Industrial fire brigades at refineries, tank farms and gas plants need to put water or foam on a fire, and look into a gas leak, without sending people in. They ask for a battery-powered, radio-controlled tracked robot with a water cannon. It tows two charged DN80 hoses to the scene, aims the stream remotely, and sends back pictures, gas readings and temperatures. It has to pass ordinary doors, climb kerbs and ramps, and work in an atmosphere that may explode. A crew must be able to stop every movement and the water with one button on the machine.

| Need | Target or limit |
|---|---|
| Volume | 100 a year |
| Water | 80 L/s at any aim without tipping; 12.5 bar at two DN80 hose couplings |
| Throw | at least 70 m |
| Stream | solid jet to at least 100° fog; 2 kg clip-on foam tube |
| Aim | 80° to each side, 15° down to 75° up, at 15°/s or faster |
| Speed | at least 1.6 m/s |
| Pull at a rear towing eye | 3800 N |
| Terrain | 30° slope, 180 mm step |
| Work time | 2 h at a mean draw of 1900 W, from 48 V to suit existing chargers |
| Doorway | 900 mm clear |
| Length with hose couplings | at most 1600 mm |
| Height on the move, sensors lowered and stream level, without flexible aerials | at most 1200 mm |
| Mass | at most 600 kg |
| Camera and gas sensor | rise by at least 700 mm |
| Gear carried on top | 1000 N |
| Atmosphere | gas group IIB, class T4, IEC 60079 |
| Weather | IP67, −20 to +40 °C |

---

## What the water does to the vehicle

A throw of 70 m needs a fast jet. I take 81 L/s at 37 m/s, so the recoil is 81 × 37 = 3.0 kN. With the nozzle 855 mm above the floor, a level jet tips the robot with 2.57 kN·m. At 529 kg the weight is 5.19 kN. With the centre of mass about 465 mm ahead of the sprocket axis (an estimate), it holds about 2.4 kN·m. This conflict governs the water controls.

The other cases are 3800 N at the towing eye, 529 × 9.81 × sin 30° = 2.6 kN on the slope, and an internal explosion, taken as 8 bar, in any flameproof box.

## Four choices that set the layout

| Question | Rejected | Chosen |
|---|---|---|
| Tipping | Ballast to 600 kg: 2.74 kN·m, only 7% above the jet | Throttle the main valve by aim, pressure and lean |
| Gas in the hull | Flameproof hull: at 8 bar a 432 mm wide belly needs 18 mm plate even at yield, and belly, roof and lids add more than the 71 kg in hand | Nitrogen filling, with small flameproof boxes for battery and control |
| Nozzle line | Plain 90° bend from the tilt joint: jet 62 mm off the pan axis, 186 N·m on a 55 N·m drive | Bend that swings back, so the jet crosses both axes |
| Sensor lift | One 700 mm stage with 142 mm overlap, standing on the hull: about 1270 mm high | Two stages of 401 mm, 1058 mm high when lowered |

## A hull that keeps gas out

The hull is filled to 200 mbar at 20 °C. At −20 °C, 1.213 × 253/293 − 1.013 bar leaves 34 mbar; at 70 °C inside it reaches 407 mbar, under the 450 mbar relief valve. At relief pressure the 6.35 mm belly sees 0.5 × 0.045 × (432/6.35)² = 104 MPa.

Below 5 mbar a pressure switch shuts the battery off. The battery therefore has its own flameproof box inside the hull. The control box stands on the front lid, behind the removable nose. Rims and lids are faced for wide flame paths. At 8 bar the battery box's floor sees 0.454 × 0.8 × (213/9.53)² = 181 MPa; the overpressure test at 1.5 times makes that 272 MPa, over S235's yield, so it needs thicker or stronger plate. Cameras, nose sensors and aiming encoders run on intrinsically safe circuits, with M16 sockets that cannot take the larger plugs of the other looms. Plain polycarbonate skirts of this size could charge up and spark, so these are of a static-dissipative grade of at most 10⁹ Ω. Taken as 1 nF, a skirt loses its charge in about 10⁹ × 10⁻⁹ = 1 s, through conductive glue to its carrier and through the carrier's unpainted lugs to track frame and hull. Skirt, carrier, shelves and the frame's seats on the hull stay free of paint wherever this path crosses a joint. That path is measured on every robot.

## Tracks, pull and bumps

Each side has a 3 kW motor, a 26.5:1 reducer and a ten-tooth sprocket. The track pitch is 96.1 mm, so 3000 rpm gives 3000/26.5/60 × 0.961 = 1.81 m/s.

At a pitch radius of 153 mm, 240 N·m a side gives 3.1 kN continuously and 480 N·m gives 6.3 kN at peak. The towing load asks 290 N·m a side. Two charged DN80 hoses hold 10 kg of water a metre and, at a friction of 0.6 (an estimate), drag with 10 × 9.81 × 0.6 = 59 N/m, so the pull reaches 3800 N only after about 64 m, within four minutes even at 0.3 m/s. For that time the motors give 290/240 = 1.21 times their continuous torque, and more for the tracks' own drag; their warming is to be tested. The 40 mm shaft sees 38 MPa in torsion at peak, before the keyways' notch effect. Two taper bearings carry it in a sealed cartridge.

Eight swing arms let the road wheels rise 46 mm. Their springs, 7 mm wire with 11 coils on a 35 mm mean diameter, have a rate of about 50 N/mm. The idler stands high, with the tread's lowest point under it 203 mm up, so a 180 mm step meets the rising track. A jack screw tensions the track.

## Water from two hoses to one nozzle

Both inlets have check valves, so one hose can feed alone. They join in a DN80 main on the centre line, under the deck; the mast stands 120 mm to the right to leave it room. At full flow the water runs at 81 L/s / 5400 mm² = 15 m/s, and at 25 m/s in the pan spindle's 64 mm bore. The estimate is 1.0 MPa left at the monitor from 1.25 MPa at the couplings. The nozzle takes 0.7 MPa; the monitor's own loss has yet to be worked out, and its bores must grow if it exceeds 0.3 MPa.

A spring-return butterfly valve throttles and shuts the main. Drip valves on both sides of it drain the main against frost; the spray tube, above its shut valve, still needs a drain. A separate branch feeds a spray head that cools the deck and tracks.

## Aiming and lifting

Both aiming axes use a 24 V, 2.9 N·m gearmotor and a self-locking worm, so they hold without a brake. Efficiency is taken as 0.4.

| Axis | Needs (estimate) | Has |
|---|---|---|
| Pan, 48 teeth | 14 N·m of drag, plus the monitor's weight on a side slope | 55 N·m, 18°/s |
| Tilt, 54 teeth | about 25 N·m | 62 N·m, 18°/s |
| Nozzle sleeve | to be measured | 200 N over 25 mm |
| Mast | 8 kg, 80 N | 500 N over 802 mm |

Two ball bearings, 89 mm between centres, carry the pan spindle. Water lifts it with 1.0 MPa × 4465 mm² = 4.5 kN, which a circlip under the worm wheel takes.

## Making a hundred a year

| Pieces | Material | Process and what it asks |
|---|---|---|
| Hull, lids, boxes, deck | S235 | laser, folding, welding; box joints faced afterwards |
| Track frames, swing arms, idler carriers | S355 | laser-cut profiles, bores machined |
| Sprockets | 450 HB wear steel | laser; flat plate on a separate hub |
| Cartridges, hubs / drive shafts | C45 / 42CrMo4 | turned; shaft keyways milled |
| Wheels | 6061 | turned discs in pairs |
| Skirts / their carriers | static-dissipative PC V0 / 5052 | thermoformed with 8° draft / folded |
| Body sides, tail | 5052 | laser, folding, welding |
| Nose, tilt cover, sensor head | A356 | cast, seats machined |
| Monitor base, turret, outlet bend | 304 | cast, then bearing and seal seats machined |
| Worms / wheels | 42CrMo4 / phosphor bronze | turned and ground / hobbed straight across |
| Nozzle | 6061 | turned |
| Mast tubes / guides and sliders | 6063 / acetal | sawn / milled |

Tracks, motors, reducers, dampers, valves, pipe elbows, lift, sensors and certified connectors are bought.

## Cables, assembly and service

Nose, waterway, hull, tail, mast and monitor each unplug at the control box. Slack loops follow the pan and two rolling loops follow the mast; neither needs a slip ring.

The hull is welded first, then filled with power electrics, drives and battery, and closed. Control box, water main and mast follow, then body, track frames, skirts, deck and nose. The monitor is built on the bench and bolted down last. Two screws release the nose for access to lamps and control box; the battery lies below, under the front lid. A flush belly cover leads to the fuses and traction controllers.

The stop button feeds the contactor and the drive relay by wire. Pressing it closes the track brakes and lets the main valve's spring shut the cannon's water. Left to the controller, the cooling spray could run on after that. Its valve therefore closes without current and is fed through the drive relay, so that the button shuts it too.

## Check against the brief

| Target | Verdict |
|---|---|
| 100 a year | met: laser cutting, folding, turning and casting all suit such batches |
| 80 L/s at any aim | **missed**: by estimate, full flow only from 11° up ahead and 22° up abeam; level jets are held to 73 and 66 L/s; the flow at 12.5 bar is to be tested |
| 70 m throw | to be tested |
| Fog | met by geometry, 120°; the pattern is to be tested |
| One-button stop | met for all drives, the cannon and the cooling spray |
| Foam tube | to be tested |
| Aim | met: ±90°, −18 to +90°, 18°/s; pan on a side slope to be tested |
| 1.6 m/s | met, 1.81 m/s |
| 3800 N pull | not shown: torque suffices, 6.3 kN at peak and 3.1 kN continuous, but the tracks need a grip of 3800/5190 = 0.73, and at the hoses' 0.6 they slip at 3.1 kN; tread or weight must change unless tests show more; the motors' warming on a tow to be tested |
| Slope, step | torque suffices for the slope; grip and climbing to be tested |
| 2 h | met on paper with a new, warm pack: 48 × 90 = 4.3 kWh against 3.8; 12% to spare isn't shown to cover cold and ageing, so heating or a larger pack is to be worked out, and cold to be tested; the buyer has yet to confirm that the existing chargers give 54.6 V |
| 900 mm door | met without the legs, 800 mm wide with the cannon pointing ahead |
| Length, height | met without the legs, about 1430 and 1058 mm with the nozzle level; pointing straight up it reaches 1250 mm |
| 600 kg | met, 529 kg without the legs, which must fit into the other 71 kg |
| Sensor rise | met, 802 mm |
| 1000 N on deck | to be tested |
| IIB T4, IP67, temperature | not yet met: the battery box's floor would yield in the overpressure test and needs thicker or stronger plate; the rest is to be tested and certified; the skirts shed their charge in about 1 s |

The main weak spot is that stability depends on the controller throttling correctly. Motor-driven legs at the tail and both sides must hold the robot under the full jet at every aim, and wired switches must keep the main valve shut until they are down. Their reach has to be worked out; they must hold without current when the stop button halts them, and folded they must keep to the 900 mm door, the 1600 mm length and the 71 kg in hand. Under recoil the tail also settles on its springs until the tracks bear under the sprockets, which shifts the aim; the controller must correct this from the inclinometer. The worm wheels have no throat, so they touch on a small area until they are lapped in.

The model that follows has neither the legs nor their switches yet. It cannot be released until the robot stands safely under the full jet.

design.py (build123d, millimetres) builds the pieces and their assembly, and ends with product, the parts list, where each made piece names the folder of its shop programs. Its other words: bodies: what moves as one, the first standing still; joins: how the copies of a body hold; joints: a tree, each at 0 in the pose drawn; stops: copies that meet at the end of a range; loops: pins that close a linkage; couples: gears, screws, belts and cables; springs: their two ends; cables: drawn only; order: each copy with the way it comes from, and how far; show: about six seconds of the product at work; carries: the load of its use; yearly: how many are made in a year; spec: the ratings, loads, sizes and flows of such a product; drives: what moves each axis; tools: tool points with their payload; tolerances: datums, sizes and fits that matter, by piece. Part 1 of 6:

FILE: design.py
"""Tracked explosion-proof firefighting and scouting robot with an 80 L/s monitor.

The nose points to -y; +x is the robot's left. Plates and shells of the chassis keep the product's datum,
round pieces stand on their own axis, z.
"""
from functools import cache
from math import acos, asin, atan, atan2, cos, degrees, hypot, pi, radians, sin, sqrt, tan

from build123d import *


# Stock plate, inch gauges
T_SKIN, T_SHEET, T_BOX, T_PLATE, T_WALL = 2.28, 3.04, 4.76, 6.35, 7.94
T_RIM, T_ROOF, T_ARM, T_HEAVY = 9.53, 12.7, 15.88, 19.05
GASKET, GASKET_SET = 1.5, 1.25  # as cut and as squeezed
PITCH = {3: 0.5, 4: 0.7, 5: 0.8, 6: 1, 8: 1.25, 10: 1.5, 12: 1.75, 20: 2.5}
CLEAR = {3: 3.4, 4: 4.5, 5: 5.5, 6: 6.6, 8: 9, 10: 11, 12: 13.5}
SINK_D, CLINCH_D, LEAD_IN = 11.2, 6.4, 0.6
GLAND, SMALL_GLAND = 25, 12  # M25 x 1.5 and M12 x 1.5
G34, G34_PITCH = 26.44, 1.814  # pipe thread G3/4, ISO 228
G14, G14_PITCH = 13.16, 1.337  # and G1/4
SIDES = (1, -1)  # left, right
X, Y, Z = (1, 0, 0), (0, 1, 0), (0, 0, 1)
NX, NY, NZ = (-1, 0, 0), (0, -1, 0), (0, 0, -1)

# Hull: filled with nitrogen to 200 mbar at 20 C (static pressurisation, IEC 60079-2), so that no gas gets in, in frost as after heat; when that falls, a pressure switch shuts the battery off in its box
HULL_HALF, HULL_FRONT, HULL_REAR, HULL_FLOOR, HULL_TOP = 224, -487, 590, 107, 332
HULL_INSIDE, HULL_EAVES, HULL_BEND = HULL_HALF - T_WALL, HULL_TOP - T_ROOF, 9.5
HULL_LINE = [(HULL_FRONT, HULL_EAVES), (HULL_FRONT, 218), (-437, HULL_FLOOR), (HULL_REAR - 45, HULL_FLOOR), (HULL_REAR, HULL_FLOOR + 45), (HULL_REAR, HULL_EAVES)]
HATCH_HALF, LID_LAP = 188, 23
FRONT_HATCH, REAR_HATCH = (-449, -162), (76, 543)
LID_Z = HULL_TOP + GASKET_SET
LID_TOP = LID_Z + T_WALL
BULKHEAD_Y, RAIL_X, TOW_Z = -46, 100, 255
RAIL_TOP = HULL_FLOOR + T_PLATE + T_ROOF
FRONT_SOCKET, REAR_SOCKET = (168, -176), (110, 420)
RELIEF_AT, PRESSURE_SWITCH_AT, FILL_AT = (-168, -176), (-20, 300), (-120, HULL_REAR, 290)  # in the front lid, the rear lid and the rear wall
BELLY_HATCH, BELLY_LAP = (150, -3, 127), 20  # half width, from, to: the way to fuses, contactor and traction controllers
BELLY_SEAT = HULL_FLOOR + T_PLATE

# Battery box and control box, flameproof to IEC 60079-1 group IIB: length, width, height
BATTERY_BOX, CONTROL_BOX = (320, 232, 172), (270, 140, 90)
BATTERY_WALL, CONTROL_WALL = (T_RIM, 12), (T_BOX, 5)  # the trough's gauge and bend; all ends are T_RIM, for six turns of their entries
BATTERY_RIM, CONTROL_RIM = (26.5, 17.5), (31, 19)  # from the opening to the edge and to the screws: flame paths of 25
RIM_H, BATTERY_LID_H, CONTROL_LID_H, LID_GROOVE = 9.1, 12.4, 9.1, (2, 5.4, 1.9)  # as faced; the O-ring's groove: from, to, depth
BATTERY_AT, CONTROL_AT = (0, -315, RAIL_TOP), (0, -290, LID_TOP + T_BOX)
BATTERY_FEET = [(x, y) for x in (RAIL_X, -RAIL_X) for y in (-60, 60)]
CONTROL_FEET = [(x, y) for x in (120, -120) for y in (-108, 108)]
PACK_TOP, POLE_Y = BATTERY_BOX[2] + RIM_H - T_RIM - 4, 45  # under a foam pad of 6
BATTERY_GLANDS, BATTERY_GLAND_Z = (-35, 35), 140
SOCKET_YS, SOCKET_Z, PLUG_L = (-42, 0, 42), 52, 36
LOOMS = {"nose": (1, 0), "water": (1, 1), "hull": (1, 2), "tail": (-1, 0), "mast": (-1, 1), "monitor": (-1, 2)}  # end of the control box and socket: each unit unplugs by itself
BOARD, BOARD_AT, BOARD_LIFT = (150, 100, 1.6), (-38, 0), 10
BOARD_HOLES = [(x, y) for x in (-70, 70) for y in (-45, 45)]
PLUGS = {"pan": (-50, 42), "tilt": (-23, 42), "sleeve": (4, 42), "mast": (35, 42), "stop": (-54, -42), "nose": (-27, -42), "water": (10, -42), "hull": (46, -42),
         "radio": (67, -16), "supply": (67, 22)}  # keyed headers on the board
RADIO_X, RADIO_HOLES, RADIO_TOP = 80, [(0, -52), (0, 52)], CONTROL_AT[2] + T_BOX + 36

# Intrinsically safe circuits, IEC 60079-11: two barriers over board and radio, and a socket of its own for each circuit
BARRIER, BARRIER_XS, BARRIER_HOLES, BARRIER_LIFT = (70, 84, 20), (40, -70), [(0, -54.5), (0, 54.5)], 70
SAFE_THREAD, SAFE_Y, SAFE_Z = 16, 21, 22  # M16 x 1.5, so that no plug of the other looms fits
SAFE_LOOMS = {"nose sensors": (1, -1), "nose camera": (1, 1), "encoders": (-1, 1), "head camera": (-1, -1)}  # end of the control box and side

# Power electrics on the bulkhead: x, z of the middle, size, screw holes
CONTROLLER = dict(at=[(135, 185), (-135, 185)], size=(140, 110, 55), holes=[(x, z) for x in (-62, 62) for z in (-45, 45)])
CONTACTOR = dict(at=[(0, 165)], size=(84, 56, 62), holes=[(-35, 0), (35, 0)])
FUSE = dict(at=[(29, 222)], size=(66, 30, 30), holes=[(-28, 0), (28, 0)])
BRANCH = dict(at=[(-34, 222)], size=(56, 44, 36), holes=[(-23, 0), (23, 0)])
CONVERTER = dict(at=[(135, 280)], size=(140, 56, 40), holes=[(-63, 0), (63, 0)])
RESISTOR = dict(at=[(-135, 280)], size=(140, 44, 24), holes=[(-63, 0), (63, 0)])
DIODE = dict(at=[(-135, 190)], size=(90, 40, 30), holes=[(-38, 0), (38, 0)], face=-1)  # these two on its front
INCLINOMETER = dict(at=[(135, 190)], size=(70, 40, 24), holes=[(-28, 0), (28, 0)], face=-1)
BULKHEAD_WAY = (0, 275, 96, 50)  # cable way: x, z, width, height

# Tracks and wheels: y, z and radius on the track's inner face
TRACK_X, TRACK_W, BAND, CLEAT_H, CLEATS = 310, 150, 17, 13, 30
CLEAT_BAR, CLEAT_BLOCK = 30, (46, 60)
TEETH, TOOTH, TOOTH_H, TOOTH_ROUND = 10, (32, 28), 13.5, 4  # foot and tip; a tooth takes every second pocket of the half-pitch track
POCKET, POCKET_DEEP = (38, 32), 15  # mouth and floor, between the track's steel cores: a tooth rolls in and out with 0.5 to spare
HORN, HORN_H, HORN_GAP, HORN_SPAN = (30, 20), 20, 22, 44  # each core's two guide horns straddle the sprocket and run between the wheels' discs
SPOKES, SPOKE_W, SPOKE_GAP = 5, 26, (64, 118, 12)  # of the sprocket: inner, outer and corner radius of its windows
ROAD_R, ROLLER_R, IDLER_R, SPROCKET_R = 67, 55, 90, 142
IDLER_WELL, IDLER_FLOOR = 126, 34  # the well between its rim and its hub
ROAD_Z = CLEAT_H + BAND + ROAD_R
BOGIES, PIVOT_Y, ARM_L, ARM_DROP, BUMP = (-290, 208), 22, 87, 22, 30
PIVOT_Z = ROAD_Z + ARM_DROP  # at full bump, 46 up, the horns pass 4 under the frame, and the last arm stays 6 clear of the sprocket's teeth
IDLER, SPROCKET = (-457, 323), (503, 199)
ROLLERS = [(-150, 381), (232, 381)]
LUG_AT, DAMPER_TOP = (84, 22), (57, 342)  # on the arm, from its pivot; on the frame, from the bogie's middle
FRAME_GAP = T_HEAVY
FRAME_HALF = FRAME_GAP / 2 + T_WALL
PIN_GRIP = FRAME_HALF + 0.8  # leaves room for the gauge and the coat of both plates
STANDOFFS = [(BOGIES[0], 165), (BOGIES[0], 235), (-130, 290), (50, 290), (BOGIES[1], 165), (BOGIES[1], 235)]
FRAME_TIES = [(y, 295) for y in BOGIES]
SHELF_YS, SHELF_Z, SHELF_HALF, SHELF_END = (-251, 131), 351, 38, 376  # two on each outer frame plate carry the skirt
SHELF_TOP = SHELF_Z + T_PLATE
STUD_XS, STUD_Y, STUD_L, TALL_NUT = (341, 361), 26, 35, 24  # the nuts stand above the skirt's edge, where a spanner reaches them
CLAMP_Z, CLAMP_YS, CARRIER_END, TRUNNION_Y, JACK_L = 374, (-365, -305), -276, -253, 70  # track tensioner
CLAMP_HOLE, CLAMP_WASHER, FRAME_NOSE = 12.5, 2.5, -408  # the clamp bolts go with the idler's carrier, each in its own slot of the frame plates
TAKE_UP, RUN_BACK = 25, 10  # of the idler: 34 more of track, or 13 less
BUSH_D, BUSH_FLANGE, BUSH_HALF, PIVOT_D, HUB_D, HUB_HALF, BEARING_GAP = 26, 32, 9.35, 20, 50, 22, 0.3
PRESS, K5, N7, SLIP = 0.05, 0.011, 0.016, 0.06  # oversize of pressed bushes and of shafts in bearings, undersize of bores round bearings, play of hubs
DISC_IN, DISC_FACE, DISC_OUT, DISC_WEB = 24, 57, 64, 48.5
CAP_D, CAP_T, CAP_CIRCLE = 68, T_PLATE, 52
SPRING_D, SPRING_WIRE, SPRING_COILS, SPRING_FREE, SEAT_LOW, SEAT_HIGH = 42, 7, 11, 162, 28, 28
# 50 N/mm: a wheel carries 560 N as drawn and 2230 N at full bump, so that the eight take 3.6 times the sprung weight.
DAMPER_RISE = (DAMPER_TOP[0] - PIVOT_Y - LUG_AT[0], DAMPER_TOP[1] - PIVOT_Z - LUG_AT[1])
DAMPER_L = hypot(*DAMPER_RISE)
LUG_BUMPED = Vector(*LUG_AT).rotate(Axis.Z, BUMP)
DAMPER_STROKE = DAMPER_L - hypot(DAMPER_TOP[0] - PIVOT_Y - LUG_BUMPED.X, DAMPER_TOP[1] - PIVOT_Z - LUG_BUMPED.Y)

# Final drive, measured outward from the hull's side
CARTRIDGE_CIRCLE, CARTRIDGE_END, INNER_SEAT, OUTER_SEAT, TAPER = 124, 72, -12, 43, (40, 68, 19)
CARTRIDGE_GROOVE = (144, 152, 2.3)  # inside, outside, depth: O-ring 145 x 3
SPROCKET_OUT = TRACK_X - HULL_HALF + T_HEAVY / 2
SPROCKET_BORE, SPROCKET_CIRCLE, HUB_START, HUB_FLANGE, HUB_END, OUTPUT_END = 70, 96, 74, 109, 143, -152
REDUCER_KEY, HUB_KEY = (-78, 110), (108, 63)  # middle and length; one key in the reducer and two in the hub bear 82 and 105 MPa at 480 N m
KEY_W, KEY_FLOOR, KEYWAY_TOP = 12, 15, 23.3
MOTOR_IN, MOTOR_FACE, MOTOR_SQUARE, RATIO = 90, 117, 57, 26.5  # 113 rpm at the sprocket, 1.81 m/s

# Skirts: y, z; x runs outward from their rims
SKIRT_X, SKIRT_T, SKIRT_EDGE, SKIRT_DRAFT = 380, 20, 7, 8
SKIRT_SHEET, SKIRT_WALL, SKIRT_TRIM = 4, 3.5, 8  # before and after forming; the waste under the rim
SKIRT_LINE = [(-497, 351, 55), (-411, 65, 110), (-88, 65, 60), (-57, 102, 10), (608, 119, 98), (608, 227, 5), (629, 227, 7.5), (570, 299, 160), (290, 370, 1200), (-70, 385, 3400)]
CREASE, CREASE_R = [(-110, 45), (28, 202), (680, 227)], 190  # the scoop's upper edge
SCOOP_SECTION, SCOOP_RISE = [(-6, -10), (10, 16.5, 26), (66, 16, 180), (140, -4)], 0.4  # from the crease and into the face; degrees by which it runs out toward the tail
SKIRT_RELIEF = (-66, 135, 8)  # ahead of this y and below this z the rim is cut back, and clears the track as it rises
CARRIER_TOP, CARRIER_FOOT, CARRIER_FLANGE, CARRIER_BEND = 340, 242, 42, 9.5
CARRIER_WINDOWS = [[(-395, 300, 20), (-355, 140, 20), (-290, 140, 20), (-290, 300, 20)], [(-212, 300, 20), (-212, 140, 20), (-150, 140, 20), (-80, 250, 20), (-80, 300, 20)]]

# Orange body
BODY_HALF, BODY_FOOT, BODY_BEND = HULL_HALF + T_SHEET, 314, 4
HOOD_FRONT, HOOD_ANGLE, HOOD_HALF, HOOD_DROP, BROW_Z, NOSE_WALL = (-477, 475), 25.5, 196, 29, 454, 5
GROOVE_XS, GROOVE_W, GROOVE_FLOOR, GROOVE_END = (-84, 0, 84), 44, 433, -398
RECESS_TOP, RECESS_HALVES, RECESS_DEEP = 416, (135, 91), 8
LAMP_X, LAMP_Z, LAMP_DEEP, PORT_X, PORT_Z = 167, 411, 8, 67, 378
TAIL_Y, TAIL_Z = 571, 440
SIDE_SCREWS, SIDE_SCREW_Z = (-400, -150, 130, 450), HULL_TOP - T_ROOF / 2
SIDE_MARKS, SIDE_MARK_Z = [-392 + 99 * k for k in range(8)], 458
NOSE_PLAY, NOSE_PINS, NOSE_SCREWS = 0.4, [(s * 180, HULL_FRONT + 7) for s in SIDES], [(s * 150, 529) for s in SIDES]  # x, y on the roof; x, z in the front rail
ANTENNA_X, ANTENNA_Y, SWITCH_X, SWITCH_Y, SOCKET_AT = 178, 530, 105, 490, (140, 362)  # switches and socket

# Deck
DECK_Z, RAIL_Z, DECK_BEND = 516, 600, 3.5
DECK_TOP = DECK_Z + T_SHEET
DECK_HALF, DECK_FRONT, DECK_REAR, DECK_CORNER = 361, -330, 415, (131, 100)
RAIL_LOW_Z, RAIL_LOW_HALF, RAIL_RAMP = 569, 163, 22
DECK_SCREWS = [(s * 208, y) for s in SIDES for y in (-280, -60, 110, 370)]
DRAIN_YS, DRAIN_X, DRAIN_L, DRAIN_ANGLE = (-172, -105, -38, 119, 186, 253), 294, 105, 41
VENT_XS, VENT_Y, VENT_L = (85, 125, 165, 205), 228, 140
DECK_CABLE_WAY, VALVE_CABLE_WAY, GROMMET_D, VALVE_TURN = (-105, 142), (49, 233), 10, 42
PAD_Z, PAD_HALF, PAD_LONG, PAD_CORNER, PAD_LIP = 519.5, 135, 147, 36, 2
PAD_TOP = PAD_Z + T_HEAVY

# Waterway
PIPE_D, PIPE_WALL, ELBOW_R, TEE = 88.9, 3, 76.2, 86  # DN80, ASME B16.9 fittings
PIPE_BORE = PIPE_D - 2 * PIPE_WALL
PAN_Y, MAIN_Z, HEADER_Y, NIPPLE_L, INLET_TURN, INLET_DROOP = -46, 436, 618, 40, 60, 18
FLANGE_D, FLANGE_CIRCLE, FLANGE_Z = 220, 180, 502  # DN100 PN16
FLANGE_TOP = FLANGE_Z + T_ARM
BASE_Z = FLANGE_TOP + GASKET_SET + T_ARM
PEDESTAL_HALF, PEDESTAL_FOOT, PEDESTAL_LONG = 125, 190, 90
PEDESTAL_FEET = [(s * 152, PAN_Y + y) for s in SIDES for y in (-68, 0, 68)]
SUPPORT_Y, SUPPORT_FEET = 470, [(-60, 435), (60, 435)]
SPRAY_Y, VALVE_Z, VALVE_TOP, SPRAY_Z = 189, 521, 607, 875
SPRAY_JET_Z, DEFLECTOR_Z, DEFLECTOR_TOP, UNION_SCREW_Z = 105, 110, 117, 29  # over the foot of the spray head
MAIN_VALVE_Y, MAIN_VALVE_L, SOCKET_H = 84, 80, 14
RISER_PORT_Y, MAIN_DRAIN_Y = 60, 250  # a drain on each side of the main valve

# Monitor: pan
COLUMN_D, WORM_BOX_HALF, WORM_BOX_Z, COLLAR_D, COLLAR_Z, NECK_D = 102, 61, (608, 649), 122, (656, 690), 98
SPINDLE_D, SEAL_BORE, BORE_D, PAN_BEARING, WORM_BEARING, WHEEL_HUB = 75, 75.4, 64, (75, 105, 16), (12, 32, 10), 91
PAN_SEAT, LOWER_SEAT, SPINDLE_END, PAN_SEAL_Z, PAN_WORM_Z, WIPER_Z = 664, 578, 556, 567, 628.5, 686
LOWER_BEARING = (75, 95, 10)  # the two ball bearings take the jet's 700 N m with 2 N m of drag, and the seals add 12
MODULE, WORM_D, PAN_TEETH, TILT_TEETH, WHEEL_W = 2, 24, 48, 54, 18
LEAD_ANGLE = degrees(asin(MODULE / WORM_D))
GEAR_MODULE = MODULE / cos(radians(LEAD_ANGLE))
WORM_LEAD, BACKLASH = pi * GEAR_MODULE, 0.2
PAN_CENTRES, TILT_CENTRES = [(GEAR_MODULE * z + WORM_D) / 2 for z in (PAN_TEETH, TILT_TEETH)]
WORM_HALF, WORM_SEAT, WORM_DRIVE, WORM_TAIL, GEARMOTOR_SQUARE = 20, 35, 74, 57, 15
POD, POD_EDGE, POD_BORE, POD_ROOM = (24, 76, 78), 12, 22.225, 16  # thick, long, high; edge radius; 7/8 inch bore and its depth for the encoder
POD_Y, POD_Z, POD_SCREW_AT = -7, 634, 8

# Monitor: tilt and nozzle
TILT_Y, TILT_Z, BARREL_R, BARREL_HALF, CAST_WALL = -258, 855, 77, 50, 7
TILT_D, TILT_SEAL_BORE, TILT_BORE, TILT_BEARING, BARREL_STRETCH = 80, 80.3, 72, (80, 100, 10), 25
TILT_SEAT, TILT_SEAL, CHAMBER_HALF, GEAR_X, GEAR_CIRCLE = 39, 33, 25, 79, 128
JOINT_GROOVE = (75, 81.6, 2)  # inside, outside, depth: O-ring 76 x 2.5
COVER_X, COVER_FACE, COVER_EDGE, COVER_WALL, COVER_TOP = BARREL_HALF + T_PLATE, 106, 22, 4, 5  # the thicker face feeds the walls
COVER_SEAT = COVER_X + GASKET_SET
SPINDLE_FLOOR, MAGNET_SPACER, ENCODER_H, KNOB_SEAL = 36, 45, 14, (14, 20, 3)
COVER_LINE = [(-77, -90, 46), (222, -90, 70), (222, 63, 40), (-77, 63, 46)]  # y, z from the tilt axis
COVER_SCREWS = [(-56, -73), (-8, -83), (214, 5), (120, 55)]
BLOCK_SEAT, BLOCK_BORE, BLOCK_T, BLOCK_HALF = WORM_SEAT + WORM_BEARING[2], WORM_BEARING[2] + 0.1, 13, 19
BEND_X, BEND_D, BEND_R, BEND_TURN, BEND_LEAD, BEND_REACH, JOINT_CIRCLE, JOINT_T = -61, 112, 62, 60, 4, 175, 96, 10
TILT_X = BEND_LEAD + BEND_R - BEND_X - 2 * BEND_R * (1 - cos(radians(BEND_TURN)))  # the jet crosses the pan axis, so its recoil spares the worm
NOZZLE_Y = TILT_Y - BEND_REACH - JOINT_T
THROAT_D, THROAT_BEND, THROAT_SLOPE, THROAT_KINK, NECK_BORE = 90, 62, 16, 110, 77.9  # from the barrel back and down to the neck's elbow
THROAT_RUN = (PAN_Y - TILT_Y) / cos(radians(THROAT_SLOPE))
THROAT_LEG = Vector(TILT_X, THROAT_KINK - THROAT_RUN, 0).normalized()
THROAT_WAY = THROAT_LEG.rotate(Axis.X, -THROAT_SLOPE)
NECK_TURN = THROAT_WAY.get_angle(Vector(Z))
NECK_REACH = ELBOW_R * tan(radians(NECK_TURN) / 2)
NECK_TOP = TILT_Z - THROAT_RUN * sin(radians(THROAT_SLOPE)) - NECK_REACH
THROAT_END = Vector(-TILT_X, THROAT_RUN, 0) + THROAT_LEG * NECK_REACH
NOZZLE_D, SLEEVE_D, SLEEVE_AT, NOZZLE_L, BODY_L, SLEEVE_STROKE = 116, 130, 108, 204, 122, 25
ACTUATOR_R, SPIDER_AT, LIP_AT, LIP_D, SLEEVE_SEAL, BAFFLE_D, FOG_ANGLE = 48.5, 70, 166, 80, 155, 58, 60
ACTUATOR_ENDS, ACTUATOR_LEAD, SPIDER_D = (40, 116), 25, 77
ACTUATOR_TUBE, ACTUATOR_MOTOR, ACTUATOR_OFFSET = 14.8, 30, 33  # the screw's tube lies in the nozzle's wall, the flameproof motor beside it on the right
ACTUATOR_FOOT, ACTUATOR_PLAY, ACTUATOR_CORNER = (8, 62, 20), 0.3, 7  # thick, wide, long; play of foot and tube in their seat, and the corners of the tube's groove
ACTUATOR_MIDDLE = ACTUATOR_ENDS[0] + ACTUATOR_FOOT[2] / 2
ACTUATOR_SCREWS = [(s * 25.5, ACTUATOR_MIDDLE) for s in SIDES]
# Lip and baffle leave a ring of 2330 mm2: 81 L/s at 37 m/s take 0.7 MPa there, 1.0 MPa at the monitor's flange and 1.25 MPa at the couplings.
# Without power, or at the stop button, the valve's spring shuts it.

# Mast
MAST_X, MAST_Y, MAST_STROKE = -120, 335, 802
HOUSING_HALF, HOUSING_NOSE, HOUSING_FRONT, HOUSING_SHOULDER, HOUSING_TOP, HOUSING_SCREW = 62, 22, 256, 282, 980, (350, 585)
MAST_TUBES = [(90, LID_TOP + T_RIM, 915), (70, 372, 950), (50, 408, 978)]  # side, from, to
MAST_WALL, GUIDE_PLAY, GUIDE_H, GUIDE_FLANGE, SLIDER_H, SLIDER_PLUG = 3, 0.5, 24, 5, 12, 20
BACK_SCREW_ZS = (545, HOUSING_SCREW[1])
MAST_FEET = [(x, y) for x in (-60, 60) for y in (-58, 58)]
HEAD, HEAD_Y, HEAD_Z, HEAD_FACET, HEAD_WALL = (228, 228, 69), 343, 988, (37, 15), 4
HEAD_LAMP_X = 76
HEAD_SCREWS = [(x, y) for x in (-88, 88) for y in (-88, 88)]
CAP_SCREWS, CAP_CABLE_WAY, LIFT_SCREWS, SLIDER_DRAINS = [(-14, -14), (14, 14)], (-3, 15), [(-6, 0), (6, 0)], [(0, -22), (0, 22)]
GAS_AT, TERMINALS_AT, GAS_SCREWS = (-72, 20), (72, 5), [(0, -42), (0, 42)]
LIFT_WAY, HEAD_CABLE_WAY, VIDEO_WAY = (CAP_CABLE_WAY[0], MAST_Y - HEAD_Y + CAP_CABLE_WAY[1]), (44, 44), (27, 53)  # glands in the head's plate


# ---- Ways to draw

def outline(points, plane=Plane.XY):
    """A sketch through corners (u, v) or (u, v, radius)."""
    turn = sum(a[0] * b[1] - b[0] * a[1] for a, b in zip(points, points[1:] + points[:1]))
    with BuildSketch(plane) as sketch:
        Polygon(*[p[:2] for p in points[::1 if turn > 0 else -1]], align=None)
        for p in points:
            if len(p) > 2 and p[2] > 0:
                fillet(sketch.vertices().sort_by_distance((p[0], p[1], 0))[0], p[2])
    return sketch.sketch


def rectangle(u0, u1, v0, v1, radius=0):
    return [(u0, v0, radius), (u1, v0, radius), (u1, v1, radius), (u0, v1, radius)]


def square(side, radius=0):
    return rectangle(-side / 2, side / 2, -side / 2, side / 2, radius)


def octagon(half_u, half_v, cut_u, cut_v):
    return [(-half_u + cut_u, -half_v), (half_u - cut_u, -half_v), (half_u, -half_v + cut_v), (half_u, half_v - cut_v),
            (half_u - cut_u, half_v), (-half_u + cut_u, half_v), (-half_u, half_v - cut_v), (-half_u, -half_v + cut_v)]


def on_circle(d, count, start=0):
    return [(d / 2 * cos(radians(start + 360 * k / count)), d / 2 * sin(radians(start + 360 * k / count))) for k in range(count)]


def beside(points, by, closed=False):
    """The same corners, moved to the left of the line by so much."""
    moved = []
    for k, p in enumerate(points):
        legs = [(points[j], points[(j + 1) % len(points)]) for j in (k - 1, k) if closed or 0 <= j < len(points) - 1]
        a, b = [Vector(u[1] - v[1], v[0] - u[0]).normalized() for u, v in (legs[0], legs[-1])]
        step = (a + b) * (by / (1 + a.dot(b)))
        moved.append((p[0] + step.X, p[1] + step.Y, *[max(r - by, 1) for r in p[2:]]))
    return moved


def folded(points, thickness, radius):
    """Section of a sheet that lies to the left of the line and is bent at its corners."""
    inner = beside(points, thickness)
    left = [(b[0] - a[0]) * (c[1] - b[1]) > (b[1] - a[1]) * (c[0] - b[0]) for a, b, c in zip(points, points[1:], points[2:])]
    return ([points[0]] + [(*p, radius + thickness * turn) for p, turn in zip(points[1:], left)] + [points[-1], inner[-1]]
            + [(*p, radius + thickness * (not turn)) for p, turn in zip(inner[1:], left)][::-1] + [inner[0]])


def slab(points, start, end, plane=Plane.XY, mode=Mode.ADD):
    """Extrudes an outline between two levels over a plane."""
    return extrude(outline(points, plane.offset(start)), end - start, dir=plane.z_dir, mode=mode)


def spin(points, plane=Plane.XY, mode=Mode.ADD):
    """Revolves (diameter, height) corners about the plane's normal."""
    half = Plane(plane.origin, x_dir=plane.x_dir, z_dir=-plane.y_dir)
    return revolve(outline([(p[0] / 2, *p[1:]) for p in points], half), Axis(plane.origin, plane.z_dir), mode=mode)


def rods(starts, way, d, length, mode=Mode.ADD):
    with Locations(*[Plane(p, z_dir=way) for p in starts]):
        Cylinder(d / 2, length, align=(Align.CENTER, Align.CENTER, Align.MIN), mode=mode)


def holes(starts, way, d, depth):
    rods(starts, way, d, depth, Mode.SUBTRACT)


def blind_threads(starts, way, d, depth):
    """Tapped holes, with the core drilled two pitches further."""
    holes(starts, way, d, depth)
    holes(starts, way, round(d - PITCH[d], 1), depth + 2 * PITCH[d])


def face_groove(plane, inside, outside, depth):
    spin(tube(outside, inside, 0, depth), plane, Mode.SUBTRACT)


def lead_in(start, way, d):
    """Chamfer on the mouth of a bore."""
    spin([(0, 0), (d + 2 * LEAD_IN, 0), (d - 2, LEAD_IN + 1), (0, LEAD_IN + 1)], Plane(start, z_dir=way), Mode.SUBTRACT)


def countersunk_hole(start, way, depth):
    """For a screw ISO 10642 M5."""
    spin([(0, 0), (SINK_D, 0), (CLEAR[5], (SINK_D - CLEAR[5]) / 2), (CLEAR[5], depth), (0, depth)], Plane(start, z_dir=way), Mode.SUBTRACT)


def level(points, z):
    return [(p[0], p[1], z) for p in points]


def across(points, x):
    return [(x, p[0], p[1]) for p in points]


def hexagon(flats, start, end, plane=Plane.XY, mode=Mode.ADD):
    slab(on_circle(flats / cos(pi / 6), 6, 30), start, end, plane, mode)


def tube(outside, inside, start, end, edge=0.0):
    """Corners of a ring, with its edges broken."""
    if not edge:
        return [(inside, start), (outside, start), (outside, end), (inside, end)]
    bore = [(inside + 2 * edge, end), (inside, end - edge), (inside, start + edge), (inside + 2 * edge, start)] if inside else [(0, end), (0, start)]
    return [(outside - 2 * edge, start), (outside, start + edge), (outside, end - edge), (outside - 2 * edge, end)] + bore


def turned(points):
    with BuildPart() as piece:
        spin(points)
    return piece.part


def lid_outline(hatch):
    return rectangle(-HATCH_HALF - LID_LAP, HATCH_HALF + LID_LAP, hatch[0] - LID_LAP, hatch[1] + LID_LAP, 12)


def round_a_frame(u, v0, v1, along, between):
    """Screw places round a rectangle: so many along each side, and so many more at each end."""
    return ([(s * u, v0 + (v1 - v0) * k / (along - 1)) for s in SIDES for k in range(along)]
            + [(-u + 2 * u * (k + 1) / (between + 1), v) for v in (v0, v1) for k in range(between)])


FRONT_LID_SCREWS = round_a_frame(HATCH_HALF + 12, FRONT_HATCH[0] - 12, FRONT_HATCH[1] + 12, 4, 3)
REAR_LID_SCREWS = round_a_frame(HATCH_HALF + 12, REAR_HATCH[0] - 12, REAR_HATCH[1] + 12, 5, 3)


BELLY_SCREWS = round_a_frame(BELLY_HATCH[0] + 10, BELLY_HATCH[1] - 10, BELLY_HATCH[2] + 10, 3, 4)


def belly_outline(wider):
    half, start, end = BELLY_HATCH
    return rectangle(-half - wider, half + wider, start - wider, end + wider, 8)


BATTERY_MOUTH, CONTROL_MOUTH = [(size[0] / 2, size[1] / 2 - wall[0]) for size, wall in ((BATTERY_BOX, BATTERY_WALL), (CONTROL_BOX, CONTROL_WALL))]  # half length and width
BATTERY_SCREWS, CONTROL_SCREWS = [round_a_frame(u + rim[1], -v - rim[1], v + rim[1], 3, 3) for (u, v), rim in ((BATTERY_MOUTH, BATTERY_RIM), (CONTROL_MOUTH, CONTROL_RIM))]
BATTERY_HOLES = [(x, BATTERY_AT[1] + y) for x, y in BATTERY_FEET]


# ---- Hull: a welded, sealed tub

def make_hull_belly():
    with BuildPart() as piece:
        slab(folded(HULL_LINE, T_PLATE, HULL_BEND), -HULL_INSIDE, HULL_INSIDE, Plane.YZ)
        holes([(0, HULL_REAR, TOW_Z)], NY, 30.4, T_PLATE)  # for the towing boss
        slab(belly_outline(BELLY_LAP), HULL_FLOOR, BELLY_SEAT, mode=Mode.SUBTRACT)
        holes(level(BATTERY_HOLES, HULL_FLOOR), Z, CLEAR[8], T_PLATE)
        holes([FILL_AT], NY, SMALL_GLAND, T_PLATE)
    return piece.part


def make_belly_ring():
    with BuildPart() as piece:
        slab(belly_outline(BELLY_LAP + 12), 0, T_ROOF)
        slab(belly_outline(0), 0, T_ROOF, mode=Mode.SUBTRACT)
        blind_threads(level(BELLY_SCREWS, 0), Z, 5, 8)
    return piece.part


def make_belly_gasket():
    with BuildPart() as piece:
        slab(belly_outline(BELLY_LAP - 0.8), 0, GASKET)
        slab(belly_outline(0), 0, GASKET, mode=Mode.SUBTRACT)
        holes(level(BELLY_SCREWS, 0), Z, CLEAR[5], GASKET)
    return piece.part


def make_belly_cover():  # lies flush with the belly
    with BuildPart() as piece:
        slab(belly_outline(BELLY_LAP - 0.8), 0, T_BOX)
        for start in level(BELLY_SCREWS, 0):
            countersunk_hole(start, Z, T_BOX)
    return piece.part


def make_hull_side():
    with BuildPart() as piece:
        slab([HULL_LINE[0], *[(*p, HULL_BEND + T_PLATE) for p in HULL_LINE[1:-1]], HULL_LINE[-1]], 0, T_WALL, Plane.YZ)
        holes(across([SPROCKET], 0), X, 90.2, T_WALL)
        holes([(0, SPROCKET[0] + y, SPROCKET[1] + z) for y, z in on_circle(CARTRIDGE_CIRCLE, 6)], X, CLEAR[10], T_WALL)
        holes(across(STANDOFFS, 0), X, 16.4, T_WALL)
    return piece.part


def make_hull_roof():
    with BuildPart() as piece:
        slab(rectangle(-HULL_HALF, HULL_HALF, HULL_FRONT, HULL_REAR), 0, T_ROOF)
        for hatch in (FRONT_HATCH, REAR_HATCH):
            slab(rectangle(-HATCH_HALF, HATCH_HALF, *hatch, 10), 0, T_ROOF, mode=Mode.SUBTRACT)
        holes(level(FRONT_LID_SCREWS + REAR_LID_SCREWS, T_ROOF), NZ, 8, T_ROOF)
        holes(level(NOSE_PINS, T_ROOF), NZ, 5, 8)
        for s in SIDES:
            blind_threads([(s * HULL_HALF, y, T_ROOF / 2) for y in SIDE_SCREWS], (-s, 0, 0), 6, 12)
    return piece.part


def unit_screws(unit):
    return [(x + u, z + v) for x, z in unit["at"] for u, v in unit["holes"]]


POWER_SCREWS = [p for unit in (CONTROLLER, CONTACTOR, FUSE, BRANCH, CONVERTER, RESISTOR) for p in unit_screws(unit)]
FRONT_SCREWS = unit_screws(DIODE) + unit_screws(INCLINOMETER)


def make_bulkhead():
    low, (x, z, w, h) = HULL_FLOOR + T_PLATE, BULKHEAD_WAY
    with BuildPart() as piece:
        slab([(u, v + (low + HULL_EAVES) / 2) for u, v in octagon(HULL_INSIDE, (HULL_EAVES - low) / 2, 10, 10)], 0, T_PLATE, Plane.XZ)
        slab(rectangle(x - w / 2, x + w / 2, z - h / 2, z + h / 2, 15), 0, T_PLATE, Plane.XZ, Mode.SUBTRACT)
        holes([(u, 0, v) for u, v in POWER_SCREWS + FRONT_SCREWS], NY, 5, T_PLATE)
    return piece.part


def make_battery_rail():
    with BuildPart() as piece:
        slab(rectangle(-25, 25, -90, 90, 4), 0, T_ROOF)
        holes([(0, y, T_ROOF) for x, y in BATTERY_FEET if x > 0], NZ, CLEAR[8], T_ROOF)
    return piece.part


STANDOFF_L = TRACK_X - FRAME_HALF - HULL_HALF


def make_standoff():
    with BuildPart() as piece:
        spin([(0, -6), (15, -6), (16, -5.5), (16, 0), (32, 0), (32, STANDOFF_L - 1), (30, STANDOFF_L), (0, STANDOFF_L)])
        blind_threads([(0, 0, STANDOFF_L)], NZ, 12, 24)
    return piece.part


def make_towing_boss():
    with BuildPart() as piece:
        spin([(0, -6), (29, -6), (30, -5.5), (30, 0), (50, 0), (50, 45), (48, 46), (0, 46)])
        blind_threads([(0, 0, 46)], NZ, 20, 34)
    return piece.part


def make_front_lid():
    with BuildPart() as piece:
        slab(lid_outline(FRONT_HATCH), 0, T_WALL)
        holes(level(FRONT_LID_SCREWS, 0), Z, CLEAR[8], T_WALL)
        holes(level([FRONT_SOCKET], T_WALL), NZ, GLAND, T_WALL)
        holes(level([RELIEF_AT], T_WALL), NZ, SMALL_GLAND, T_WALL)
    return piece.part


def make_rear_lid():
    with BuildPart() as piece:
        slab(lid_outline(REAR_HATCH), 0, T_WALL)
        holes(level(REAR_LID_SCREWS, 0), Z, CLEAR[8], T_WALL)
        holes(level([REAR_SOCKET], T_WALL), NZ, GLAND, T_WALL)
        holes(level([PRESSURE_SWITCH_AT], T_WALL), NZ, SMALL_GLAND, T_WALL)
    return piece.part


def lid_gasket(hatch, screws):
    with BuildPart() as piece:
        slab(lid_outline(hatch), 0, GASKET)
        slab(rectangle(-HATCH_HALF, HATCH_HALF, *hatch, 10), 0, GASKET, mode=Mode.SUBTRACT)
        holes(level(screws, 0), Z, CLEAR[8], GASKET)
    return piece.part


def make_front_gasket():
    return lid_gasket(FRONT_HATCH, FRONT_LID_SCREWS)


def make_rear_gasket():
    return lid_gasket(REAR_HATCH, REAR_LID_SCREWS)


# ---- Boxes: a folded trough, two ends, a rim that is faced after welding, a faced lid; 8 bar inside raise 180 MPa at most

def box_line(size):
    return [(-size[1] / 2, size[2]), (-size[1] / 2, 0), (size[1] / 2, 0), (size[1] / 2, size[2])]


def box_end(size, wall, entries=()):
    line = box_line(size)
    with BuildPart() as piece:
        slab([line[0], *[(*p, sum(wall)) for p in line[1:3]], line[3]], 0, T_RIM, Plane.YZ)
        for y, z, d in entries:
            holes([(0, y, z)], X, d, T_RIM)
    return piece.part


def round_mouth(mouth, out, radius):
    return rectangle(-mouth[0] - out, mouth[0] + out, -mouth[1] - out, mouth[1] + out, radius)


def box_rim(mouth, rim, screws):
    with BuildPart() as piece:
        slab(round_mouth(mouth, rim[0], 9), 0, RIM_H)
        slab(round_mouth(mouth, 0, 4), 0, RIM_H, mode=Mode.SUBTRACT)
        holes(level(screws, RIM_H), NZ, 6, RIM_H)
    return piece.part


def box_lid(mouth, rim, screws, thickness):
    with BuildPart() as piece:
        slab(round_mouth(mouth, rim[0], 9), 0, thickness)
        holes(level(screws, 0), Z, CLEAR[6], thickness)
    return piece.part


def lid_seal_line():
    """The middle of the control lid's groove."""
    out = (LID_GROOVE[0] + LID_GROOVE[1]) / 2
    return outline(round_mouth(CONTROL_MOUTH, out, 4 + out)).wire()


def make_battery_trough():
    with BuildPart() as piece:
        slab(folded(box_line(BATTERY_BOX), *BATTERY_WALL), -BATTERY_BOX[0] / 2, BATTERY_BOX[0] / 2, Plane.YZ)
        holes(level(BATTERY_FEET, 0), Z, 8, T_RIM)  # screwed from below: seven turns of thread close each hole
        holes([(x, BATTERY_BOX[1] / 2, BATTERY_GLAND_Z) for x in BATTERY_GLANDS], NY, GLAND, T_RIM)
        holes([(0, BATTERY_BOX[1] / 2, BATTERY_GLAND_Z)], NY, SMALL_GLAND, T_RIM)
    return piece.part


BOARD_POSTS = [(BOARD_AT[0] + x, BOARD_AT[1] + y) for x, y in BOARD_HOLES]
BARRIER_POSTS = [(middle + x, y) for middle in BARRIER_XS for x, y in BARRIER_HOLES]


def make_control_trough():
    with BuildPart() as piece:
        slab(folded(box_line(CONTROL_BOX), *CONTROL_WALL), -CONTROL_BOX[0] / 2, CONTROL_BOX[0] / 2, Plane.YZ)
        holes(level(BOARD_POSTS, T_BOX), NZ, 3, T_BOX)
        holes([(RADIO_X + x, y, T_BOX) for x, y in RADIO_HOLES] + level(BARRIER_POSTS, T_BOX), NZ, 4, T_BOX)
    return piece.part


def make_control_base():  # welded all round, it closes the tapped holes in the trough's floor
    with BuildPart() as piece:
        slab(rectangle(-152, 152, -120, 120, 10), -T_BOX, 0)
        holes(level(CONTROL_FEET, 0), NZ, CLEAR[8], T_BOX)
    return piece.part


def make_battery_end():
    return box_end(BATTERY_BOX, BATTERY_WALL)


def make_control_end():
    return box_end(CONTROL_BOX, CONTROL_WALL, [(y, SOCKET_Z, GLAND) for y in SOCKET_YS] + [(s * SAFE_Y, SAFE_Z, SAFE_THREAD) for s in SIDES])


def make_battery_rim():
    return box_rim(BATTERY_MOUTH, BATTERY_RIM, BATTERY_SCREWS)


def make_control_rim():
    return box_rim(CONTROL_MOUTH, CONTROL_RIM, CONTROL_SCREWS)


def make_battery_lid():
    return box_lid(BATTERY_MOUTH, BATTERY_RIM, BATTERY_SCREWS, BATTERY_LID_H)


def make_control_lid():
    start, end, depth = LID_GROOVE
    with BuildPart() as piece:
        add(box_lid(CONTROL_MOUTH, CONTROL_RIM, CONTROL_SCREWS, CONTROL_LID_H))
        slab(round_mouth(CONTROL_MOUTH, end, 4 + end), 0, depth, mode=Mode.SUBTRACT)
        slab(round_mouth(CONTROL_MOUTH, start, 4 + start), 0, depth)
    return piece.part


def make_control_board():
    with BuildPart() as piece:
        slab(rectangle(-BOARD[0] / 2, BOARD[0] / 2, -BOARD[1] / 2, BOARD[1] / 2), 0, BOARD[2])
        holes(level(BOARD_HOLES, 0), Z, 3.2, BOARD[2])
    return piece.part


# ---- Track

WHEEL_REACH = PIVOT_Y + ARM_L
LOOP = [(*IDLER, IDLER_R), (BOGIES[0] - WHEEL_REACH, ROAD_Z, ROAD_R), (BOGIES[1] + WHEEL_REACH, ROAD_Z, ROAD_R),
        (*SPROCKET, SPROCKET_R), (*ROLLERS[1], ROLLER_R), (*ROLLERS[0], ROLLER_R)]
RUNS = [(atan2(b[1] - a[1], b[0] - a[0]) - acos((a[2] - b[2]) / hypot(b[0] - a[0], b[1] - a[1])),
         sqrt((b[0] - a[0]) ** 2 + (b[1] - a[1]) ** 2 - (a[2] - b[2]) ** 2)) for a, b in zip(LOOP, LOOP[1:] + LOOP[:1])]  # outward bearing, length
WRAPS = [(RUNS[k][0] - RUNS[k - 1][0]) % (2 * pi) for k in range(len(LOOP))]
INNER_LENGTH = sum(run[1] + wrap * wheel[2] for run, wrap, wheel in zip(RUNS, WRAPS, LOOP))
CORD = (TEETH * INNER_LENGTH / (2 * pi) - CLEATS * SPROCKET_R) / (CLEATS - TEETH)  # depth of the steel cords in the band: there track and sprocket have one pitch
TRACK_PITCH = (INNER_LENGTH + 2 * pi * CORD) / CLEATS
FIRST_CLEAT = 58  # along the cords, from where the track meets the idler


def on_wheel(wheel, bearing, out=0.0):
    return (wheel[0] + (wheel[2] + out) * cos(bearing), wheel[1] + (wheel[2] + out) * sin(bearing))


def along_track(s):
    """The point of the inner face and its outward bearing, s along the cords."""
    s %= CLEATS * TRACK_PITCH
    for wheel, wrap, (bearing, length) in zip(LOOP, WRAPS, RUNS):
        s -= wrap * (wheel[2] + CORD)
        if s <= 0:
            bearing += s / (wheel[2] + CORD)
            return on_wheel(wheel, bearing), bearing
        if s <= length:
            y, z = on_wheel(wheel, bearing)
            return (y - s * sin(bearing), z + s * cos(bearing)), bearing
        s -= length


POCKETS, CORES = [[along_track(FIRST_CLEAT + (k + part) * TRACK_PITCH / 2) for k in range(2 * CLEATS)] for part in (0, 0.5)]
SPROCKET_PHASE = degrees(max(POCKETS[1::2], key=lambda pocket: pocket[0][0])[1])


def track_loop(out):
    with BuildSketch(Plane.YZ) as sketch:
        with BuildLine():
            for k, (wheel, wrap, (bearing, _)) in enumerate(zip(LOOP, WRAPS, RUNS)):
                ThreePointArc(*[on_wheel(wheel, bearing - wrap * part, out) for part in (1, 0.5, 0)])
                Line(on_wheel(wheel, bearing, out), on_wheel(LOOP[(k + 1) % len(LOOP)], bearing, out))
        make_face()
    return sketch.sketch

def rubber_track():
    cores, pockets = [[Plane((0, y, z), x_dir=X, z_dir=(0, cos(b), sin(b))) for (y, z), b in row] for row in (CORES, POCKETS)]
    with BuildPart() as cleat:
        slab(rectangle(-TRACK_W / 2, TRACK_W / 2, -CLEAT_BAR / 2, CLEAT_BAR / 2), 8, BAND + CLEAT_H + 2)
        slab(rectangle(-CLEAT_BLOCK[0] / 2, CLEAT_BLOCK[0] / 2, -CLEAT_BLOCK[1] / 2, CLEAT_BLOCK[1] / 2), 8, BAND + CLEAT_H + 2)
    with BuildPart() as horns:
        foot, tip = HORN
        for start, end in ((-HORN_SPAN / 2, -HORN_GAP / 2), (HORN_GAP / 2, HORN_SPAN / 2)):
            slab([(-foot / 2, 2), (-foot / 2, 0), (-tip / 2, -HORN_H), (tip / 2, -HORN_H), (foot / 2, 0), (foot / 2, 2)], start, end, Plane.YZ)
    with BuildPart() as pocket:
        mouth, floor = POCKET
        slab([(-mouth / 2, -5), (mouth / 2, -5), (mouth / 2, 0), (floor / 2, POCKET_DEEP), (-floor / 2, POCKET_DEEP), (-mouth / 2, 0)], -HORN_GAP / 2, HORN_GAP / 2, Plane.YZ)
    with BuildPart() as drain:  # mud leaves the teeth's pockets through the tread
        slab([(-7, 6), (7, 6), (0, -7)], POCKET_DEEP - 1, BAND + 1)
    with BuildPart() as piece:
        extrude(track_loop(BAND), TRACK_W / 2, both=True)
        with Locations(*pockets[::2]):
            add(cleat.part)
        extrude(track_loop(BAND + CLEAT_H), TRACK_W, both=True, mode=Mode.INTERSECT)
        extrude(track_loop(0), TRACK_W, both=True, mode=Mode.SUBTRACT)
        with Locations(*cores):
            add(horns.part)
        with Locations(*pockets):
            add(pocket.part, mode=Mode.SUBTRACT)
        with Locations(*pockets[1::2]):
            add(drain.part, mode=Mode.SUBTRACT)
    return piece.part


# ---- Track frames and suspension

def make_frame_plate():
    def leg(y):
        return [(y - 30, 326, 8), (y - 30, 152, 20), (y - 41, 134, 20), (y - 41, 100, 16), (y + 41, 100, 16), (y + 41, 134, 20), (y + 30, 152, 20), (y + 30, 326, 8)]

    front, rear = BOGIES
    with BuildPart() as piece:
        slab([(-350, 393), (FRAME_NOSE, 389, 10), (FRAME_NOSE, 356, 10), (-364, 326, 10), *leg(front), (front + 92, 326, 10), (front + 112, 268, 15), (rear - 112, 268, 15), (rear - 92, 326, 10),
              *leg(rear), (288, 326, 10), (288, 368, 10), (-178, 368), (-186, 360), (-234, 360), (-234, 393, 8)], 0, T_WALL, Plane.YZ)
        rods(across(ROLLERS, 0), X, 66, T_WALL)
        holes(across(ROLLERS, 0), X, HUB_D + 0.3, T_WALL)
        holes(across(STANDOFFS + FRAME_TIES + [(y + d * PIVOT_Y, PIVOT_Z) for y in BOGIES for d in SIDES], 0), X, 12.5, T_WALL)
        with BuildSketch(Plane.YZ):
            with Locations(*[(y + (RUN_BACK - TAKE_UP) / 2, CLAMP_Z) for y in CLAMP_YS]):
                SlotCenterToCenter(TAKE_UP + RUN_BACK, CLAMP_HOLE)
        extrude(amount=T_WALL, mode=Mode.SUBTRACT)
        holes([(0, y + d * DAMPER_TOP[0], DAMPER_TOP[1]) for y in BOGIES for d in SIDES], X, 10.3, T_WALL)
        holes([(0, TRUNNION_Y, CLAMP_Z)], X, 18.3, T_WALL)
    return piece.part


def make_frame_spacer():
    return turned(tube(PIVOT_D - SLIP, 12.5, -FRAME_GAP / 2, FRAME_GAP / 2, 0.5))


def make_swing_arm():
    with BuildPart() as piece:
        with BuildSketch(Plane.XY.offset(-T_ARM / 2)):
            with BuildLine():
                CenterArc((0, 0), 20, 0, 360)
                CenterArc((ARM_L, -ARM_DROP), 32, 0, 360)
                CenterArc(LUG_AT, 13, 0, 360)
            make_hull()
        extrude(amount=T_ARM)
        for at, d in (((0, 0), BUSH_D), ((ARM_L, -ARM_DROP), HUB_D), (LUG_AT, 10)):
            holes([(*at, T_ARM / 2)], NZ, d, T_ARM)
    return piece.part


def make_pivot_bush():  # two to an arm, with grease between them; the flanges take the side loads and carry the dirt seals
    d, start = BUSH_D + PRESS, 0.85
    return turned([(PIVOT_D, start), (d - 1, start), (d, start + 0.5), (d, T_ARM / 2), (BUSH_FLANGE, T_ARM / 2), (BUSH_FLANGE, BUSH_HALF), (PIVOT_D + 1, BUSH_HALF), (PIVOT_D, BUSH_HALF - 0.5)])


def hub_bore():
    """For two sealed bearings 6004-2RS: the first goes to its shoulder; the second, driven on both rings, stops on the axle's collar, clear of its shoulder."""
    seat = 42 - N7
    return [(43, HUB_HALF), (seat, HUB_HALF - 0.5), (seat, 10), (36, 10), (36, BEARING_GAP - 10), (seat, BEARING_GAP - 10), (seat, 0.5 - HUB_HALF), (43, -HUB_HALF)]


def make_wheel_hub():
    d = HUB_D + PRESS
    return turned([(48, -HUB_HALF), (49, 0.5 - HUB_HALF), (49, -10), (d, -8), (d, T_ARM / 2), (56, T_ARM / 2), (56, 11), (49, 11), (49, HUB_HALF - 0.5), (48, HUB_HALF), *hub_bore()])


def make_roller_hub():
    half = FRAME_GAP / 2
    return turned([(HUB_D - 2, -HUB_HALF), (HUB_D, 1 - HUB_HALF), (HUB_D, -half), (56, -half), (56, half), (HUB_D, half), (HUB_D, HUB_HALF - 1), (HUB_D - 2, HUB_HALF), *hub_bore()])


def make_axle():
    end = 41.5
    with BuildPart() as piece:
        spin([(0, -end), (18.4, -end), (20 + K5, 0.8 - end), (20 + K5, -10), (25, -10), (25, 10), (20 + K5, 10), (20 + K5, end - 0.8), (18.4, end), (0, end)])
        blind_threads([(0, 0, end)], NZ, 8, 16)
        blind_threads([(0, 0, -end)], Z, 8, 16)
    return piece.part


def wheel_disc(radius, rim):
    d = 2 * radius
    with BuildPart() as piece:
        spin([(21, HUB_HALF), (26, HUB_HALF), (26, DISC_IN), (d - 4, DISC_IN), (d, DISC_IN + 2), (d, DISC_OUT - 1.5), (d - 3, DISC_OUT), (d - 2 * rim, DISC_OUT),
              (d - 2 * rim - 4, DISC_FACE), (15, DISC_FACE), (15, DISC_WEB), (9, DISC_WEB), (9, 42), (20.04, 42), (20.04, HUB_HALF + 0.5)])
        blind_threads(level(on_circle(CAP_CIRCLE, 4), DISC_FACE), NZ, 5, 11)
    return piece.part


def make_road_wheel():
    return wheel_disc(ROAD_R, 8)


def make_return_roller():
    return wheel_disc(ROLLER_R, 16)


def make_idler():
    with BuildPart() as piece:
        add(wheel_disc(IDLER_R, IDLER_R - IDLER_WELL / 2 - 2))
        spin(tube(IDLER_WELL, CAP_D, IDLER_FLOOR, DISC_FACE), mode=Mode.SUBTRACT)
    return piece.part


def make_hub_cap():
    with BuildPart() as piece:
        rods([(0, 0, 0)], Z, CAP_D, CAP_T)
        holes(level(on_circle(CAP_CIRCLE, 4), CAP_T), NZ, CLEAR[5], CAP_T)
    return piece.part


def make_idler_carrier():
    tail, rise = CARRIER_END - IDLER[0], CLAMP_Z - IDLER[1]
    with BuildPart() as piece:
        slab([(-36, -36, 35), (32, -36, 30), (72, rise - 16, 20), (tail, rise - 16, 3), (tail, rise + 16, 3), (40, rise + 16, 40), (-36, 30, 35)], -FRAME_GAP / 2, FRAME_GAP / 2)
        holes([(y - IDLER[0], rise, FRAME_GAP / 2) for y in CLAMP_YS], NZ, CLAMP_HOLE, FRAME_GAP)
        holes([(0, 0, FRAME_GAP / 2)], NZ, HUB_D, FRAME_GAP)
        holes([(0, 0, FRAME_GAP / 2)], NZ, 57, (FRAME_GAP - T_ARM) / 2)
    return piece.part


def make_trunnion():
    half = FRAME_GAP / 2
    with BuildPart() as piece:
        spin([(0, -17), (17, -17), (18, -16.5), (18, -half), (24, -half), (24, half), (18, half), (18, 16.5), (17, 17), (0, 17)])
        holes([(12, 0, 0)], NX, 10, 24)
    return piece.part


def make_damper_pin():
    grip = PIN_GRIP
    return turned([(0, -grip - 3.5), (9, -grip - 3.5), (9.95, -grip - 3), (9.95, -grip - 1.1), (8, -grip - 1.1), (8, -grip), (9, -grip), (9.95, 0.5 - grip), (9.95, FRAME_HALF),
                   (15, FRAME_HALF), (15, FRAME_HALF + 2), (14, FRAME_HALF + 2.5), (0, FRAME_HALF + 2.5)])


SPRING_L = DAMPER_L - SEAT_LOW - SEAT_HIGH


def make_damper_spring():
    return turned(tube(SPRING_D, SPRING_D - 2 * SPRING_WIRE, 0, SPRING_L))


# ---- Final drive

CARTRIDGE_LINE = [(88, INNER_SEAT), (89.9, INNER_SEAT + 1), (89.9, 0), (160, 0), (160, 11), (158, 12), (88, 12), (88, CARTRIDGE_END - 1), (86, CARTRIDGE_END), (70, CARTRIDGE_END),
                  (TAPER[1] - N7, CARTRIDGE_END - 1), (TAPER[1] - N7, OUTER_SEAT), (60, OUTER_SEAT), (60, INNER_SEAT + TAPER[2]), (TAPER[1] - N7, INNER_SEAT + TAPER[2]), (TAPER[1] - N7, INNER_SEAT + 1), (70, INNER_SEAT)]


def make_cartridge():
    with BuildPart() as piece:
        spin(CARTRIDGE_LINE)
        holes(level(on_circle(CARTRIDGE_CIRCLE, 6), 12), NZ, CLEAR[10], 12)
        face_groove(Plane.XY, *CARTRIDGE_GROOVE)
    return piece.part


def make_bearing_spacer():  # faced at assembly until the tapers have 0.03 of end play
    return turned(tube(48, 40.2, INNER_SEAT + TAPER[2], OUTER_SEAT, 0.5))


SHAFT_ENDS, SHAFT_COLLAR = (OUTPUT_END + 1, HUB_END - 1), OUTER_SEAT + TAPER[2]
SHAFT_ROUNDS = [(40 - SLIP, SHAFT_ENDS[0] + 1, INNER_SEAT - 2), (40 + K5, INNER_SEAT - 1, SHAFT_COLLAR), (48, SHAFT_COLLAR, HUB_START - 1), (40 - SLIP, HUB_START, SHAFT_ENDS[1] - 1)]  # diameter, from, to
SHAFT_LINE = [(d, z) for d, *ends in SHAFT_ROUNDS for z in ends]
SHAFT_LINE = [(38, SHAFT_ENDS[0]), *SHAFT_LINE[:6], (46, HUB_START), *SHAFT_LINE[6:], (38, SHAFT_ENDS[1])]
